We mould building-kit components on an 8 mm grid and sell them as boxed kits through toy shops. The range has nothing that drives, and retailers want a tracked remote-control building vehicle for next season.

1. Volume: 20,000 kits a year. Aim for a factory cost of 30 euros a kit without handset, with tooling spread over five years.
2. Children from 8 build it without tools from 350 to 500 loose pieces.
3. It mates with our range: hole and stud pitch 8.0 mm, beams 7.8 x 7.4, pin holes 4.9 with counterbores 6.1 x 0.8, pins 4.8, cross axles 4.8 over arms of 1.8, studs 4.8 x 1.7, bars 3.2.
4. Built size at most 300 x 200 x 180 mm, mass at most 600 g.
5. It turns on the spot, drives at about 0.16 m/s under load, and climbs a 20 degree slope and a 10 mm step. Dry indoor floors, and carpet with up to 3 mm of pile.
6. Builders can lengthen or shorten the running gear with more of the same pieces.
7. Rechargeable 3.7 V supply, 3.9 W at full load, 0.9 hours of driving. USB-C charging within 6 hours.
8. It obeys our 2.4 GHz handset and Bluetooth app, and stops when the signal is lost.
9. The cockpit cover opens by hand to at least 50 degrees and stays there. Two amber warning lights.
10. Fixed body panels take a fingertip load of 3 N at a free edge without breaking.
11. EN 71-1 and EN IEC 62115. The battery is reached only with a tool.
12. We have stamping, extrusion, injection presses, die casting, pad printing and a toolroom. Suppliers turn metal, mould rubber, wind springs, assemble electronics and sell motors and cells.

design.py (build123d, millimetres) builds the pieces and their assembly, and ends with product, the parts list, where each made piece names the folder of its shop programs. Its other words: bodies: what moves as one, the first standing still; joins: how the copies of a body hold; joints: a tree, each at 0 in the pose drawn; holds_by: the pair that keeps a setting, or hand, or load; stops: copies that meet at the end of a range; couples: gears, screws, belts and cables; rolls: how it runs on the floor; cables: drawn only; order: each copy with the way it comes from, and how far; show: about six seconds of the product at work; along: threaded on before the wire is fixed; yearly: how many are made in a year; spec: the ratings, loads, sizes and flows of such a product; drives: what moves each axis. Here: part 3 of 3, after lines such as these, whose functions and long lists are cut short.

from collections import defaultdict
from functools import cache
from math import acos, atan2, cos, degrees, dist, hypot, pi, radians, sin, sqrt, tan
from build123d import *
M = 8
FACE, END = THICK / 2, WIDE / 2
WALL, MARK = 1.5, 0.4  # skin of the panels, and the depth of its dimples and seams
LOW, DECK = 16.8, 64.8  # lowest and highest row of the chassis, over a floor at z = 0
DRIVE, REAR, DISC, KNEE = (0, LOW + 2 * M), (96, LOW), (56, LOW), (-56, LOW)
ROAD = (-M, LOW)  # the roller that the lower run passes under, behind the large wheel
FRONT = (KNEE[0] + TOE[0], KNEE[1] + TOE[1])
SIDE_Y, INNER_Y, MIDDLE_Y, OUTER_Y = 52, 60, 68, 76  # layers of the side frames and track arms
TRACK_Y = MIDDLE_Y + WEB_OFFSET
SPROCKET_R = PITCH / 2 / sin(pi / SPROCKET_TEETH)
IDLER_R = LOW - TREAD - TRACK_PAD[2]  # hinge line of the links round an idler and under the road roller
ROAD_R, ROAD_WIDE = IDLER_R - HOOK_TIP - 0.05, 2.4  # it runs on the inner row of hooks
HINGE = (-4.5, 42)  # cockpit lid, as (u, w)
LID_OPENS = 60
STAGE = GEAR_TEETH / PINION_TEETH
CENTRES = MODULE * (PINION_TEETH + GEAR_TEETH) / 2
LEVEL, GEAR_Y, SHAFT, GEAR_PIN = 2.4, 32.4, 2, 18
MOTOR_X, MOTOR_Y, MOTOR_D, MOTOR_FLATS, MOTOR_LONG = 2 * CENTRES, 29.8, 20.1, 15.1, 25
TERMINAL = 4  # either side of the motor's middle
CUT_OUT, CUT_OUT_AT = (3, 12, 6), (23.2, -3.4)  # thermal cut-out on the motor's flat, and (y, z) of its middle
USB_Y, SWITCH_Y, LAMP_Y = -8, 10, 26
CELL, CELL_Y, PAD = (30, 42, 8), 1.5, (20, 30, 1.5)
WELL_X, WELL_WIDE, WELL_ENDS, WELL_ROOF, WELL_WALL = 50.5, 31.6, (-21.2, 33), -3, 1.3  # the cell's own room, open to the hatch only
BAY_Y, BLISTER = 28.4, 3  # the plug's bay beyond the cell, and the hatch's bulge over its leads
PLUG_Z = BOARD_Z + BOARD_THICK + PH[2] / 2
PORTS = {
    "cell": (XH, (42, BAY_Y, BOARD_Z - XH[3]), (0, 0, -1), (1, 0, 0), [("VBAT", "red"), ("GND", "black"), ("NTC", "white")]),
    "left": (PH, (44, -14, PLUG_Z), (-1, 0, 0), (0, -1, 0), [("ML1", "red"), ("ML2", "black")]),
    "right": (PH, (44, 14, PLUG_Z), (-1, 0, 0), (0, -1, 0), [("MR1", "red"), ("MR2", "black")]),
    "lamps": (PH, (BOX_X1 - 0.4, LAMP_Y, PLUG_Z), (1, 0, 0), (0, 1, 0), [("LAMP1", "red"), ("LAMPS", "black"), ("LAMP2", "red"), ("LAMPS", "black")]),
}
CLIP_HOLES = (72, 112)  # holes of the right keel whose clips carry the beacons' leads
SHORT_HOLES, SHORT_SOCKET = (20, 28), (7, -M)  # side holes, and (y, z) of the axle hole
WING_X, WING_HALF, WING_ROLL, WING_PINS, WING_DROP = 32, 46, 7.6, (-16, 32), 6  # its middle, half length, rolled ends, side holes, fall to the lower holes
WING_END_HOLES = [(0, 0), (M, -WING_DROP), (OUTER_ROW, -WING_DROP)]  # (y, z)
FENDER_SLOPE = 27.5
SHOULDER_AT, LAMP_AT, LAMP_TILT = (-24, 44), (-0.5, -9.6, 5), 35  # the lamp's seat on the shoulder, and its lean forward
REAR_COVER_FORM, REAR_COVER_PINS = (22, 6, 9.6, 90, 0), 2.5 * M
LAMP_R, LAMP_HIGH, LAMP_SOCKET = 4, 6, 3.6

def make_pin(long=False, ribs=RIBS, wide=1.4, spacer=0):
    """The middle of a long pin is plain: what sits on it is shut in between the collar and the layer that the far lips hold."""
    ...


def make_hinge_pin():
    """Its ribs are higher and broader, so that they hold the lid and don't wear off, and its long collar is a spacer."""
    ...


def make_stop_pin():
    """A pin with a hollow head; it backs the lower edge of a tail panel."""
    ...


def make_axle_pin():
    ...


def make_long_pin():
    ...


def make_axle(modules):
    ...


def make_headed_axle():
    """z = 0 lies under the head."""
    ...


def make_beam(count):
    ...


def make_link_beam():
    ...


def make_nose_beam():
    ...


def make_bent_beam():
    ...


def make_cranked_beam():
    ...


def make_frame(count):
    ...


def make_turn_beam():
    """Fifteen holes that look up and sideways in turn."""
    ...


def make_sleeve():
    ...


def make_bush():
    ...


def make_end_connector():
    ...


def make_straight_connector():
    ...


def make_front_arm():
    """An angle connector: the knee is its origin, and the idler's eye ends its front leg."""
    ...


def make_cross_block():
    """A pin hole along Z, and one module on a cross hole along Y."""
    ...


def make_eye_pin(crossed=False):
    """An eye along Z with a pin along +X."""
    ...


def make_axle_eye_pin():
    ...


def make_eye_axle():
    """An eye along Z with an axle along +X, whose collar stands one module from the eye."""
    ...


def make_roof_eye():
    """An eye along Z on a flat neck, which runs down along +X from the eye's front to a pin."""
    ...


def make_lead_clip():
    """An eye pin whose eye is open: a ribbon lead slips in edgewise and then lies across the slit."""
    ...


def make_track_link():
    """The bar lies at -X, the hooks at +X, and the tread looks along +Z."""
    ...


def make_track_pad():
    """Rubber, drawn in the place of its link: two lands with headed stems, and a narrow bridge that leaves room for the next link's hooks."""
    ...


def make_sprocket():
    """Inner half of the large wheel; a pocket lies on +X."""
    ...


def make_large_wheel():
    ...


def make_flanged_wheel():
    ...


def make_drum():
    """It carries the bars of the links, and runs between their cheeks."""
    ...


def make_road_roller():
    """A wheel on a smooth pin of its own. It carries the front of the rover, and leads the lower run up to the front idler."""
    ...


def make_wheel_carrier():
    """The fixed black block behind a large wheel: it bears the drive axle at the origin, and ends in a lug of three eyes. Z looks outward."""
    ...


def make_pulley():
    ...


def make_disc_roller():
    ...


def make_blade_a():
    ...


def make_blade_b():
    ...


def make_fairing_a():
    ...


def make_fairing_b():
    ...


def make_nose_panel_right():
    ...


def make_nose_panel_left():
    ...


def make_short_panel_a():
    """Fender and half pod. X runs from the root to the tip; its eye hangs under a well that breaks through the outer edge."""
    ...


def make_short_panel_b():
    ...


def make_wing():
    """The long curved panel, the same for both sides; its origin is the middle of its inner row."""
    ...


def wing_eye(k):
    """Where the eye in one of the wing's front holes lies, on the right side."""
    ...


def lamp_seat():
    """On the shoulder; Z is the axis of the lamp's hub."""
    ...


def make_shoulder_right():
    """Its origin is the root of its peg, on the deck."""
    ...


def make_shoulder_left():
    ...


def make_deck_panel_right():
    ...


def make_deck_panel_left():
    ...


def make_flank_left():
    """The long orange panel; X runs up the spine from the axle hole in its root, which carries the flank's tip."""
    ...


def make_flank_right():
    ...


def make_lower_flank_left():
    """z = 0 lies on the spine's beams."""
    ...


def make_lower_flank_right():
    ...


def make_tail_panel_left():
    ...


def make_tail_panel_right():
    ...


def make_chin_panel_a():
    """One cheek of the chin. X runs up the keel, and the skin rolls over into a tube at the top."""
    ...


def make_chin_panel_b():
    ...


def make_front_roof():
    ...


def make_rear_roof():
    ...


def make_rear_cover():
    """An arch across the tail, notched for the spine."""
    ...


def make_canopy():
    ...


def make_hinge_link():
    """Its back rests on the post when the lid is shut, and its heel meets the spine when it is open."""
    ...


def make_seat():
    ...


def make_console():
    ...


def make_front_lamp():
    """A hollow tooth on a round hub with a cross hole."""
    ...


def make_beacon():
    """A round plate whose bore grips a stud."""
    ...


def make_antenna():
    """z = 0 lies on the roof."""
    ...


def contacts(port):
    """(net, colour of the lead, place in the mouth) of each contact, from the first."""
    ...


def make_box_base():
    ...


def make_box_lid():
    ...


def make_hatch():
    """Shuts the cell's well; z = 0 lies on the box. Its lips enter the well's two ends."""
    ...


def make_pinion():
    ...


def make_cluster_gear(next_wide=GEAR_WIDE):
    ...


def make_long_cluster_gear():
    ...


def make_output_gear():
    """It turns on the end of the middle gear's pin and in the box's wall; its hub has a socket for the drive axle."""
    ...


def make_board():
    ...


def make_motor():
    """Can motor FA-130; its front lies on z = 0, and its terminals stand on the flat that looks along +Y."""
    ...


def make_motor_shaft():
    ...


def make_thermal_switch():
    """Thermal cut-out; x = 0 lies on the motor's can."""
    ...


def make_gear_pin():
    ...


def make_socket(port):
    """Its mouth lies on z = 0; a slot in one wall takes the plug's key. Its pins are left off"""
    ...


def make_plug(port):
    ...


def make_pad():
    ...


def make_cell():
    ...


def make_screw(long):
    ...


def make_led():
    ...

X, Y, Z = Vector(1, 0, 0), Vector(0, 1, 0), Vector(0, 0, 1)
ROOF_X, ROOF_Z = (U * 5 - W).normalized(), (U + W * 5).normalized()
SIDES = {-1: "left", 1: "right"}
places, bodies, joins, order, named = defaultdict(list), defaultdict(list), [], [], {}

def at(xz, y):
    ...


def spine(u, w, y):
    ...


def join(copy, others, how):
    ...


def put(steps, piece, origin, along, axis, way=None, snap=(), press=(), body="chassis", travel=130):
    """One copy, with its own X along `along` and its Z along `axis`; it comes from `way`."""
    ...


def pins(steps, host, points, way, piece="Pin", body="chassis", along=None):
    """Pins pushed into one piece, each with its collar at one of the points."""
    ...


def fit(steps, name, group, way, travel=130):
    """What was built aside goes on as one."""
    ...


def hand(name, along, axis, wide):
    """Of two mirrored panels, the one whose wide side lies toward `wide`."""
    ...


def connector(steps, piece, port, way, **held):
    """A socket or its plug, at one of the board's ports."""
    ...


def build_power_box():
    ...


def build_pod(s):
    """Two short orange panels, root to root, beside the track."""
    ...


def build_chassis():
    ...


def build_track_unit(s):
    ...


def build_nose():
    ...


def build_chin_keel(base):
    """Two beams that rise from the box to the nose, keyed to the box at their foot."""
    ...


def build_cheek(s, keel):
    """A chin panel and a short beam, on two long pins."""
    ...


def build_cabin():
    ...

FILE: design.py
def build_wing(s):
    side, out, high = SIDES[s], Y * s, DECK + M

    # two blades on a beam over the deck
    steps, blades = [], []
    rail = put(steps, "Turn beam", Vector(0, s * 5.5 * M, high), X, Z)
    p = pins(steps, rail, [Vector(x, s * 5 * M, high) for x in (0, 48)], -out)
    root = Vector(28, s * 4.5 * M, high)
    axle = put(blades, "Axle 2", root, Y, X)
    for way, pin in zip((-X, X), p):
        put(blades, hand("Blade", way, Z, out), root, way, Z, way, snap=[pin], press=[axle])
    fit(steps, f"{side} blades", blades, -out)
    join(rail, pins(order, named[side, "deck"], [Vector(x, s * 5.5 * M, high - M / 2) for x in (8, 56)], Z), "snap")
    fit(order, f"{side} rail", steps, Z)
    put(order, f"Deck panel {side}", Vector(72, s * 5.5 * M, high + FACE), X, Z, Z, press=[rail])

    # shoulder with its lamp
    steps, flip = [], lambda v: Vector(v[0], s * v[1], v[2])
    corner, seat = flip((*SHOULDER_AT, DECK + FACE)), Plane(lamp_seat())
    shoulder = put(steps, f"Shoulder {side}", corner, X, Z, press=[named[side, "deck"]])
    axle = put(steps, "Stub axle", corner + flip(LAMP_AT) + seat.z_dir * (LAMP_HIGH - LAMP_SOCKET) / 2, seat.x_dir, seat.z_dir, seat.z_dir, press=[shoulder])
    put(steps, "Front lamp", corner + flip(LAMP_AT), seat.x_dir, seat.z_dir, seat.z_dir, press=[axle])
    fit(order, f"{side} shoulder", steps, Z)

    # wing with fender and tail blades, pushed on from the side
    steps, front, origin = [], [], Vector(WING_X, s * SIDE_Y, high)
    wing = put(steps, "Wing", origin, X * s, Z, snap=pins(order, rail, [origin + X * x - out * M / 2 for x in WING_PINS], out))
    put(steps, "Eye pin", flip(wing_eye(0)), X, Y, -X, snap=[wing, *pins(order, shoulder, [flip(wing_eye(0)) - out * M / 2], out)])
    eye = put(front, "Eye pin", flip(wing_eye(2)), X, Y, snap=[wing])
    fall, hinge = -X.rotate(Axis.Y, -FENDER_SLOPE), flip(wing_eye(2)) - out * M
    top = Z.rotate(Axis.Y, -FENDER_SLOPE)
    arm = put(front, "Eye axle", hinge, fall, Y, -out, snap=pins(front, eye, [hinge + out * M / 2], -out))
    put(front, hand("Fender", fall, top, out), hinge + fall * (M - 0.1) - out * SHORT_SOCKET[0] - top * SHORT_SOCKET[1], fall, top, fall, press=[arm])
    fit(steps, f"{side} fender", front, -X, 60)
    for y, z in WING_END_HOLES[:2]:
        root = origin + flip((WING_HALF + 0.1, y, z))
        put(steps, hand("Fairing", X, Z, out), root + X * 0.1, X, Z, X, press=pins(steps, wing, [root], X, "Axle pin"))
    fit(order, f"{side} wing", steps, out)
    return rail


def build_rover():
    base = build_power_box()
    build_chassis()
    for s in SIDES:
        build_pod(s)
        build_track_unit(s)
    keel = build_chin_keel(base)
    build_nose()
    for s in SIDES:
        build_cheek(s, keel[s])
    build_cabin()
    connector(order, "Lamp plug", "lamps", X, press=[named["lamps", "socket"]])  # from outside, once its leads lie in their clips
    rails, steps = [build_wing(s) for s in SIDES], []
    tie = put(steps, "Beam 12 black", Vector(104, -5.5 * M, DECK), Y, Z)
    p = pins(steps, tie, [Vector(104, s * REAR_COVER_PINS, DECK + M / 2) for s in SIDES], Z, "Axle pin")
    put(steps, "Rear cover", Vector(104, 0, DECK + FACE), X, Z, Z, press=p)
    for s, rail in zip(SIDES, rails):
        join(rail, pins(steps, tie, [Vector(104, s * 5.5 * M, DECK + M / 2)], Z), "snap")
    fit(order, "rear tie", steps, [-Z * 8.2, X * 90])


bodies["chassis"] = []
build_rover()


def copies(name, piece):
    return [place * piece for place in places[name]]


if __name__ == "__main__":
    assembly = Compound(children=[
        *copies("Pin", make_pin()),  # Pin
        *copies("Pin grey", make_pin()),  # Pin grey
        *copies("Hinge pin", make_hinge_pin()),  # Hinge pin
        *copies("Hinge pin black", make_hinge_pin()),  # Hinge pin black
        *copies("Long pin", make_long_pin()),  # Long pin
        *copies("Axle pin", make_axle_pin()),  # Axle pin
        *copies("Stop pin", make_stop_pin()),  # Stop pin
        *copies("Stub axle", make_axle(1.25)),  # Stub axle
        *copies("Axle 2", make_axle(2)),  # Axle 2
        *copies("Axle 2 red", make_axle(2)),  # Axle 2 red
        *copies("Axle 3", make_axle(3)),  # Axle 3
        *copies("Axle 3 red", make_axle(3)),  # Axle 3 red
        *copies("Axle 4", make_axle(4)),  # Axle 4
        *copies("Axle 5", make_axle(5)),  # Axle 5
        *copies("Headed axle brown", make_headed_axle()),  # Headed axle brown
        *copies("Headed axle cream", make_headed_axle()),  # Headed axle cream
        *copies("Beam 3", make_beam(3)),  # Beam 3
        *copies("Beam 4", make_beam(4)),  # Beam 4
        *copies("Beam 5", make_beam(5)),  # Beam 5
        *copies("Beam 7", make_beam(7)),  # Beam 7
        *copies("Beam 7 black", make_beam(7)),  # Beam 7 black
        *copies("Beam 9", make_beam(9)),  # Beam 9
        *copies("Beam 11", make_beam(11)),  # Beam 11
        *copies("Beam 11 white", make_beam(11)),  # Beam 11 white
        *copies("Beam 12 black", make_beam(12)),  # Beam 12 black
        *copies("Beam 13", make_beam(13)),  # Beam 13
        *copies("Link beam", make_link_beam()),  # Link beam
        *copies("Link beam white", make_link_beam()),  # Link beam white
        *copies("Nose beam", make_nose_beam()),  # Nose beam
        *copies("Bent beam", make_bent_beam()),  # Bent beam
        *copies("Cranked beam", make_cranked_beam()),  # Cranked beam
        *copies("Turn beam", make_turn_beam()),  # Turn beam
        *copies("Frame 5x7", make_frame(7)),  # Frame 5x7
        *copies("Frame 5x7 black", make_frame(7)),  # Frame 5x7 black
        *copies("Frame 5x11", make_frame(11)),  # Frame 5x11
        *copies("Sleeve", make_sleeve()),  # Sleeve
        *copies("Sleeve black", make_sleeve()),  # Sleeve black
        *copies("Bush", make_bush()),  # Bush
        *copies("Bush black", make_bush()),  # Bush black
        *copies("End connector", make_end_connector()),  # End connector
        *copies("Straight connector", make_straight_connector()),  # Straight connector
        *copies("Front arm", make_front_arm()),  # Front arm
        *copies("Cross block", make_cross_block()),  # Cross block
        *copies("Eye pin", make_eye_pin()),  # Eye pin
        *copies("Eye axle", make_eye_axle()),  # Eye axle
        *copies("Roof eye", make_roof_eye()),  # Roof eye
        *copies("Axle eye pin", make_axle_eye_pin()),  # Axle eye pin
        *copies("Lead clip", make_lead_clip()),  # Lead clip
        *copies("Sprocket", make_sprocket()),  # Sprocket
        *copies("Track link", make_track_link()),  # Track link
        *copies("Track pad", make_track_pad()),  # Track pad
        *copies("Large wheel", make_large_wheel()),  # Large wheel
        *copies("Wheel carrier", make_wheel_carrier()),  # Wheel carrier
        *copies("Flanged wheel", make_flanged_wheel()),  # Flanged wheel
        *copies("Drum", make_drum()),  # Drum
        *copies("Road roller", make_road_roller()),  # Road roller
        *copies("Pulley", make_pulley()),  # Pulley
        *copies("Disc roller", make_disc_roller()),  # Disc roller
        *copies("Blade A", make_blade_a()),  # Blade A
        *copies("Blade B", make_blade_b()),  # Blade B
        *copies("Fairing A", make_fairing_a()),  # Fairing A
        *copies("Fairing B", make_fairing_b()),  # Fairing B
        *copies("Pod panel A", make_short_panel_a()),  # Pod panel A
        *copies("Pod panel B", make_short_panel_b()),  # Pod panel B
        *copies("Fender A", make_short_panel_a()),  # Fender A
        *copies("Fender B", make_short_panel_b()),  # Fender B
        *copies("Nose panel left", make_nose_panel_left()),  # Nose panel left
        *copies("Nose panel right", make_nose_panel_right()),  # Nose panel right
        *copies("Shoulder left", make_shoulder_left()),  # Shoulder left
        *copies("Shoulder right", make_shoulder_right()),  # Shoulder right
        *copies("Wing", make_wing()),  # Wing
        *copies("Deck panel left", make_deck_panel_left()),  # Deck panel left
        *copies("Deck panel right", make_deck_panel_right()),  # Deck panel right
        *copies("Flank left", make_flank_left()),  # Flank left
        *copies("Flank right", make_flank_right()),  # Flank right
        *copies("Flank tip A", make_fairing_a()),  # Flank tip A
        *copies("Flank tip B", make_fairing_b()),  # Flank tip B
        *copies("Lower flank left", make_lower_flank_left()),  # Lower flank left
        *copies("Lower flank right", make_lower_flank_right()),  # Lower flank right
        *copies("Tail panel left", make_tail_panel_left()),  # Tail panel left
        *copies("Tail panel right", make_tail_panel_right()),  # Tail panel right
        *copies("Chin panel A", make_chin_panel_a()),  # Chin panel A
        *copies("Chin panel B", make_chin_panel_b()),  # Chin panel B

        *copies("Front roof", make_front_roof()),  # Front roof
        *copies("Rear roof", make_rear_roof()),  # Rear roof
        *copies("Rear cover", make_rear_cover()),  # Rear cover
        *copies("Canopy", make_canopy()),  # Canopy
        *copies("Hinge link", make_hinge_link()),  # Hinge link
        *copies("Seat", make_seat()),  # Seat
        *copies("Console", make_console()),  # Console
        *copies("Front lamp", make_front_lamp()),  # Front lamp
        *copies("Beacon", make_beacon()),  # Beacon
        *copies("Antenna", make_antenna()),  # Antenna
        *copies("Box base", make_box_base()),  # Box base
        *copies("Box lid", make_box_lid()),  # Box lid
        *copies("Hatch", make_hatch()),  # Hatch
        *copies("Pinion", make_pinion()),  # Pinion
        *copies("Cluster gear", make_cluster_gear()),  # Cluster gear
        *copies("Long cluster gear", make_long_cluster_gear()),  # Long cluster gear
        *copies("Output gear", make_output_gear()),  # Output gear
        *copies("Board", make_board()),  # Board
        *copies("Motor", make_motor()),  # Motor
        *copies("Motor shaft", make_motor_shaft()),  # Motor shaft
        *copies("Thermal switch", make_thermal_switch()),  # Thermal switch
        *copies("Cell", make_cell()),  # Cell
        *copies("Gear pin", make_gear_pin()),  # Gear pin
        *copies("Screw", make_screw(9.5)),  # Screw
        *copies("Cell pad", make_pad()),  # Cell pad
        *copies("Cell socket", make_socket("cell")),  # Cell socket
        *copies("Cell plug", make_plug("cell")),  # Cell plug
        *copies("Motor socket", make_socket("left")),  # Motor socket
        *copies("Motor plug", make_plug("left")),  # Motor plug
        *copies("Lamp socket", make_socket("lamps")),  # Lamp socket
        *copies("Lamp plug", make_plug("lamps")),  # Lamp plug
        *copies("LED", make_led()),  # LED
    ])

GREY, WHITE, BLACK, ORANGE, RED = "#c3c5c8 plastic", "#f1f1f2 plastic", "#1d1d1f plastic", "#f7901e plastic", "#d5141c plastic"
POM = "acetal (POM)"


def moulded(folder, finish, material="ABS"):
    return {"folder": folder, "material": material, "finish": finish}


def jst(name, grams):
    return {"bought": f"JST {name}", "material": "PA6", "finish": WHITE, "grams": grams}


def hinge_joint(name, centre, y, body=None):
    return {"name": name, "type": "hinge", "on": "chassis", "moves": body or name, "at": list(at(centre, y)), "axis": [0, -1, 0]}


def side_joints(s):
    side = SIDES[s]
    return [hinge_joint(f"{side} track", DRIVE, s * INNER_Y, f"{side} drive"),
            *[hinge_joint(f"{side} gear {k + 1}", (CENTRES * (1 - k % 2), DRIVE[1]), s * (GEAR_Y + (k + 1) * LEVEL)) for k in range(3)],
            hinge_joint(f"{side} rotor", (MOTOR_X, DRIVE[1]), s * MOTOR_Y),
            hinge_joint(f"{side} front idler", FRONT, s * TRACK_Y), hinge_joint(f"{side} rear idler", REAR, s * TRACK_Y),
            hinge_joint(f"{side} road roller", ROAD, s * INNER_Y), hinge_joint(f"{side} disc", DISC, s * (OUTER_Y + 5.6))]


def gear_train(side):
    shafts = [f"{side} rotor", f"{side} gear 1", f"{side} gear 2", f"{side} gear 3", f"{side} track"]
    return [{"follows": shafts[k], "drive": shafts[k + 1], "ratio": -STAGE, "between": [named[side, k - 1], named[side, k]]} for k in (3, 2, 1, 0)]


def driven(way):
    """Both tracks, and the idlers that they turn, after the rover has gone so far forward."""
    turns = {"track": SPROCKET_R, "front idler": IDLER_R, "rear idler": IDLER_R, "road roller": ROAD_R}
    return {"roll": way} | {f"{side} {wheel}": degrees(way / radius) for side in SIDES.values() for wheel, radius in turns.items()}


def plug_ends(port):
    """Each lead's colour, and where it leaves the back of the plug."""
    series, _, looks, _, _ = PORTS[port]
    return [(f"{colour} rubber", at(DRIVE, 0) + place + Vector(looks) * series[-1]) for _, colour, place in contacts(port)]


def motor_leads(s):
    """From a motor's two terminals, one by way of the thermal cut-out, over the board's edge into its plug."""
    leads, y, z = [], MOTOR_Y - MOTOR_LONG + 2, DRIVE[1]
    switch = CUT_OUT_AT[0] - CUT_OUT[1] / 2  # the end where both its leads come out
    placed = lambda points: [Vector(MOTOR_X + a, s * b, z + c) for a, b, c in points]
    for colour, end in plug_ends(SIDES[s]):
        if abs(end.Y) < abs(PORTS[SIDES[s]][1][1]):
            run = [(8.8, y, TERMINAL), (12, y + 2, TERMINAL), (15, abs(end.Y) - 1, PLUG_Z)]
        else:
            leads.append(lead(1, colour, *placed([(8.8, y, -TERMINAL), (10.2, y + 2.7, -4.5), (10.1, switch - 3.2, -5), (10, switch, -5)])))
            run = [(10, switch, -1.6), (10.5, switch - 2.8, -0.6), (11.2, switch - 4, 2), (13.8, switch - 3.2, PLUG_Z - 0.2)]
        leads.append(lead(1, colour, *placed(run), end - X * 3, end))
    return leads


def cell_leads():
    """From the cell's end along the bay, and in a quarter round into the plug."""
    leads, low, radius = [], DRIVE[1] + WELL_ROOF - CELL[2] / 2 - 0.5, 3.8
    for k, (colour, end) in enumerate(plug_ends("cell"), -1):
        x, y = WELL_X + 10 + 1.4 * k, BAY_Y + 1.4 * k
        bend = [end + Vector(1 - cos(radians(a)), 0, -sin(radians(a))) * radius + Y * 1.4 * k * a / 90 for a in (90, 60, 30, 0)]
        run = [(x, CELL_Y + CELL[1] / 2, low), (x - 0.5, y - 3, low - 0.3), (x - 4, y, low - 2.5), (end.X + radius + 3, y, bend[0].Z + 0.8)]
        leads.append(lead(1.2, colour, *map(Vector, run), *bend))
    return leads


def lamp_leads():
    """A ribbon of four: from the plug behind the box up to the keel, under it through both clips, and apart to the two lamps."""
    leads = []
    for k, (colour, end) in enumerate(plug_ends("lamps")):
        side, y = 0.85 * (k - 1.5), M / 2 + 0.85 * (k - 1.5)
        leg = named[-1 if k < 2 else 1, "beacon"] + ROOF_X * (2 * (k % 2) - 1) - ROOF_Z * (WALL + 5)
        rise = [end, end + X * 3, Vector(79, LAMP_Y - 2 + side, DRIVE[1] + M), Vector(83, 15 + side, DECK - 11), Vector(86, y + 2, DECK)]
        fore, aft = CLIP_HOLES
        keel = [spine(u, w, y) for u, w in ((47, -6), (59, -5), (fore - 5, 0), (fore + 5, 0), (92, -5), (100, -5), (aft - 5, 0), (aft + 5, 0))]
        leads.append(lead(0.8, colour, *rise, *keel, spine(128, 3, (y + leg.Y) / 2), leg - ROOF_Z * 4 - ROOF_X, leg))
    return leads


def lead(d, finish, *points):
    ways = [(b - a).normalized() for a, b in zip([points[0], *points], [*points[1:], points[-1]])]
    return {"d": d, "finish": finish, "through": [["chassis", list(point), list(way)] for point, way in zip(points, ways)]}


MOTOR = "brushed DC motor FA-130, winding 14150, 1.5 to 4.5 V, with knurled shaft, suppressor and leads"
product = {
    "name": "Tracked remote-control rover, building kit",
    "yearly": 20000,
    "pieces": {
        "Pin": moulded("pin", BLACK, POM),
        "Pin grey": moulded("pin", GREY, POM),
        "Hinge pin": moulded("hinge_pin", WHITE, POM),
        "Hinge pin black": moulded("hinge_pin", BLACK, POM),
        "Long pin": moulded("long_pin", BLACK, POM),
        "Axle pin": moulded("axle_pin", GREY, POM),
        "Stop pin": moulded("stop_pin", BLACK, POM),
        "Stub axle": moulded("stub_axle", "#e8d9a8 plastic", POM),
        "Axle 2": moulded("axle_2", BLACK, POM),
        "Axle 2 red": moulded("axle_2", RED, POM),
        "Axle 3": moulded("axle_3", GREY, POM),
        "Axle 3 red": moulded("axle_3", RED, POM),
        "Axle 4": moulded("axle_4", BLACK, POM),
        "Axle 5": moulded("axle_5", GREY, POM),
        "Headed axle brown": moulded("headed_axle", "#c98a5e plastic", POM),
        "Headed axle cream": moulded("headed_axle", "#f3e9bd plastic", POM),
        "Beam 3": moulded("beam_3", GREY),
        "Beam 4": moulded("beam_4", GREY),
        "Beam 5": moulded("beam_5", GREY),
        "Beam 7": moulded("beam_7", GREY),
        "Beam 7 black": moulded("beam_7", BLACK),
        "Beam 9": moulded("beam_9", GREY),
        "Beam 11": moulded("beam_11", GREY),
        "Beam 11 white": moulded("beam_11", WHITE),
        "Beam 12 black": moulded("beam_12", BLACK),
        "Beam 13": moulded("beam_13", GREY),
        "Link beam": moulded("link_beam", GREY),
        "Link beam white": moulded("link_beam", WHITE),
        "Nose beam": moulded("nose_beam", GREY),
        "Bent beam": moulded("bent_beam", GREY),
        "Cranked beam": moulded("cranked_beam", BLACK),
        "Turn beam": moulded("turn_beam", BLACK),
        "Frame 5x7": moulded("frame_5x7", GREY),
        "Frame 5x7 black": moulded("frame_5x7", BLACK),
        "Frame 5x11": moulded("frame_5x11", GREY),
        "Sleeve": moulded("sleeve", GREY),
        "Sleeve black": moulded("sleeve", BLACK),
        "Bush": moulded("bush", WHITE),
        "Bush black": moulded("bush", BLACK),
        "End connector": moulded("end_connector", BLACK),
        "Straight connector": moulded("straight_connector", BLACK),
        "Front arm": moulded("front_arm", WHITE),
        "Cross block": moulded("cross_block", GREY),
        "Eye pin": moulded("eye_pin", GREY, POM),
        "Eye axle": moulded("eye_axle", GREY, POM),
        "Roof eye": moulded("roof_eye", WHITE, POM),
        "Axle eye pin": moulded("axle_eye_pin", GREY, POM),
        "Lead clip": moulded("lead_clip", BLACK, POM),
        "Sprocket": moulded("sprocket", BLACK, "PA6"),
        "Track link": moulded("track_link", "#38383a plastic", POM),
        "Track pad": moulded("track_pad", "black rubber", "rubber"),
        "Large wheel": moulded("large_wheel", GREY, POM),
        "Wheel carrier": moulded("wheel_carrier", BLACK, "PA6"),
        "Flanged wheel": moulded("flanged_wheel", "#dcdde0 plastic"),
        "Drum": moulded("drum", BLACK),
        "Road roller": moulded("road_roller", BLACK, POM),
        "Pulley": moulded("pulley", GREY),
        "Disc roller": moulded("disc_roller", "#dcdde0 plastic"),
        "Blade A": moulded("blade_a", WHITE),
        "Blade B": moulded("blade_b", WHITE),
        "Fairing A": moulded("fairing_a", WHITE),
        "Fairing B": moulded("fairing_b", WHITE),
        "Pod panel A": moulded("short_panel_a", ORANGE),
        "Pod panel B": moulded("short_panel_b", ORANGE),
        "Fender A": moulded("short_panel_a", WHITE),
        "Fender B": moulded("short_panel_b", WHITE),
        "Nose panel left": moulded("nose_panel_left", WHITE),
        "Nose panel right": moulded("nose_panel_right", WHITE),
        "Shoulder left": moulded("shoulder_left", WHITE),
        "Shoulder right": moulded("shoulder_right", WHITE),
        "Wing": moulded("wing", WHITE),
        "Deck panel left": moulded("deck_panel_left", WHITE),
        "Deck panel right": moulded("deck_panel_right", WHITE),
        "Flank left": moulded("flank_left", ORANGE),
        "Flank right": moulded("flank_right", ORANGE),
        "Flank tip A": moulded("fairing_a", ORANGE),
        "Flank tip B": moulded("fairing_b", ORANGE),
        "Lower flank left": moulded("lower_flank_left", WHITE),
        "Lower flank right": moulded("lower_flank_right", WHITE),
        "Tail panel left": moulded("tail_panel_left", WHITE),
        "Tail panel right": moulded("tail_panel_right", WHITE),
        "Chin panel A": moulded("chin_panel_a", GREY),
        "Chin panel B": moulded("chin_panel_b", GREY),
        "Front roof": moulded("front_roof", WHITE),
        "Rear roof": moulded("rear_roof", WHITE),
        "Rear cover": moulded("rear_cover", BLACK),
        "Canopy": moulded("canopy", "clear black", "PC"),
        "Hinge link": moulded("hinge_link", WHITE),
        "Seat": moulded("seat", GREY),
        "Console": moulded("console", GREY),
        "Front lamp": moulded("front_lamp", "#ff9420 translucent plastic", "PC"),
        "Beacon": moulded("beacon", "#ff9420 translucent plastic"),
        "Antenna": moulded("antenna", "#38383a plastic", "PP"),
        "Box base": moulded("box_base", BLACK),
        "Box lid": moulded("box_lid", BLACK),
        "Hatch": moulded("hatch", BLACK),
        "Pinion": moulded("pinion", WHITE, "PA6"),
        "Cluster gear": moulded("cluster_gear", WHITE, POM),
        "Long cluster gear": moulded("long_cluster_gear", WHITE, POM),
        "Output gear": moulded("output_gear", WHITE, "PA6"),
        "Board": {"folder": "board", "material": "FR4", "finish": "green"},
        "Motor": {"bought": MOTOR, "material": "steel", "finish": "zinc steel", "grams": 16.6},
        "Motor shaft": {"bought": MOTOR, "material": "steel", "finish": "steel", "grams": 0.27},
        "Thermal switch": {"bought": "bimetal thermal cut-out, opens at 80 C, 2 A, at most 12 x 6 x 3, both leads at one end", "material": "PA6", "finish": BLACK, "grams": 0.5},
        "Cell": {"bought": "lithium pouch cell 803040, 3.7 V, 1 Ah, 10 C drive grade, with 6 A protection board, thermistor and leads", "material": "cell in aluminium foil", "finish": "aluminium", "grams": 20},
        "Gear pin": {"bought": "ISO2338 2x18"},
        "Screw": {"bought": "TAPPING 2.2x9.5"},
        "Cell pad": {"bought": "self-adhesive foam pad 20 x 30 x 1.5", "material": "foam", "finish": "black foam", "grams": 0.1},
        "Cell socket": jst("XH socket B3B-XH-A, 3 A", 0.35),
        "Cell plug": jst("XH plug XHP-3, 3 A", 0.25),
        "Motor socket": jst("PH socket S2B-PH-K, 2 A", 0.15),
        "Motor plug": jst("PH plug PHR-2, 2 A", 0.1),
        "Lamp socket": jst("PH socket S4B-PH-K, 2 A", 0.3),
        "Lamp plug": jst("PH plug PHR-4, 2 A", 0.2),
        "LED": {"bought": "pre-wired amber LED, 3 mm, 10 mA, with sleeved legs", "material": "epoxy", "finish": "clear", "grams": 0.15},
    },
    "bodies": dict(bodies),
    # A snapped pin is also tight on its friction ribs, and trim on a single pin can be turned by hand
    "joins": joins,
    "joints": [*side_joints(-1), *side_joints(1),
               {"name": "lid", "type": "hinge", "on": "chassis", "moves": "lid", "at": list(spine(*HINGE, 0)), "axis": [0, 1, 0], "range": [0, LID_OPENS],
                "holds_by": [named["left", "hinge pin"], named["left", "flank"]]}],
    "stops": [{"joint": "lid", "at": 0, "between": [named["left", "hinge"], named["left", "post"]]},
              {"joint": "lid", "at": LID_OPENS, "between": [named["left", "hinge"], named["left", "spine"]]}],
    "couples": gear_train("left") + gear_train("right"),
    # With 3.7 V on its terminals a motor runs free at 10200 rpm, gives 1.1 mN m at 0.47 A, and stalls at 3.1 mN m and 1.1 A.
    # Through 105 to 1 at 73% that is 62 rpm, or 0.16 m/s, at the rated torque.
    "drives": [{"joint": f"{side} track", "by": [named[side, "motor"], named[side, "shaft"]], "rated": 0.085, "peak": 0.24, "speed": 372} for side in SIDES.values()],
    "rolls": {"along": [-1, 0, 0], "wheels": []},  # it runs on its tracks, and no wheel touches the floor
    # Rails: the cell (3.7 V, 6 A) comes in by the XH plug: red plus, black minus, white its thermistor. USB-C (5 V) charges it at 0.25 A.
    # Behind the power switch and a 2 A resettable fuse it feeds both H-bridges: 0.94 A at the rated torque, 2.2 A at a start or stall,
    # and 3.5 A for some hundredths of a second on a reversal, when that rail may fall to 2.6 V. A regulator and the step-up converter
    # behind it hold the radio's 3.3 V, 0.35 A through that.
    # Each motor hangs on a bridge of four 4 A MOSFETs, by its own plug. The radio reads a shunt under each bridge and stops a motor that
    # takes over 0.7 A for half a second; should it fail to, that bridge's own resettable fuse (holds 0.5 A, trips by 1 A) opens.
    # On a low cell a jammed motor may draw too little for the fuse; then the thermal cut-out on its can opens its lead at 80 C.
    # A transistor switches both amber beacons, 10 mA each, by the socket in the box's rear wall. There is no brake or encoder;
    # the power switch cuts the drives.
    "cables": [*cell_leads(), *motor_leads(-1), *motor_leads(1), *lamp_leads()],
    "order": order,
    "show": [{"move": driven(220), "seconds": 2, "steady": True}, {"light": True, "move": {"lid": LID_OPENS}, "seconds": 1.2},
             {"move": {"lid": 0}, "seconds": 1}, {"move": driven(0), "seconds": 2, "steady": True}],
    "spec": {"grams": 490, "size": [250, 170, None], "volts": 3.7, "watts": 3.9, "run_hours": 0.9},
}
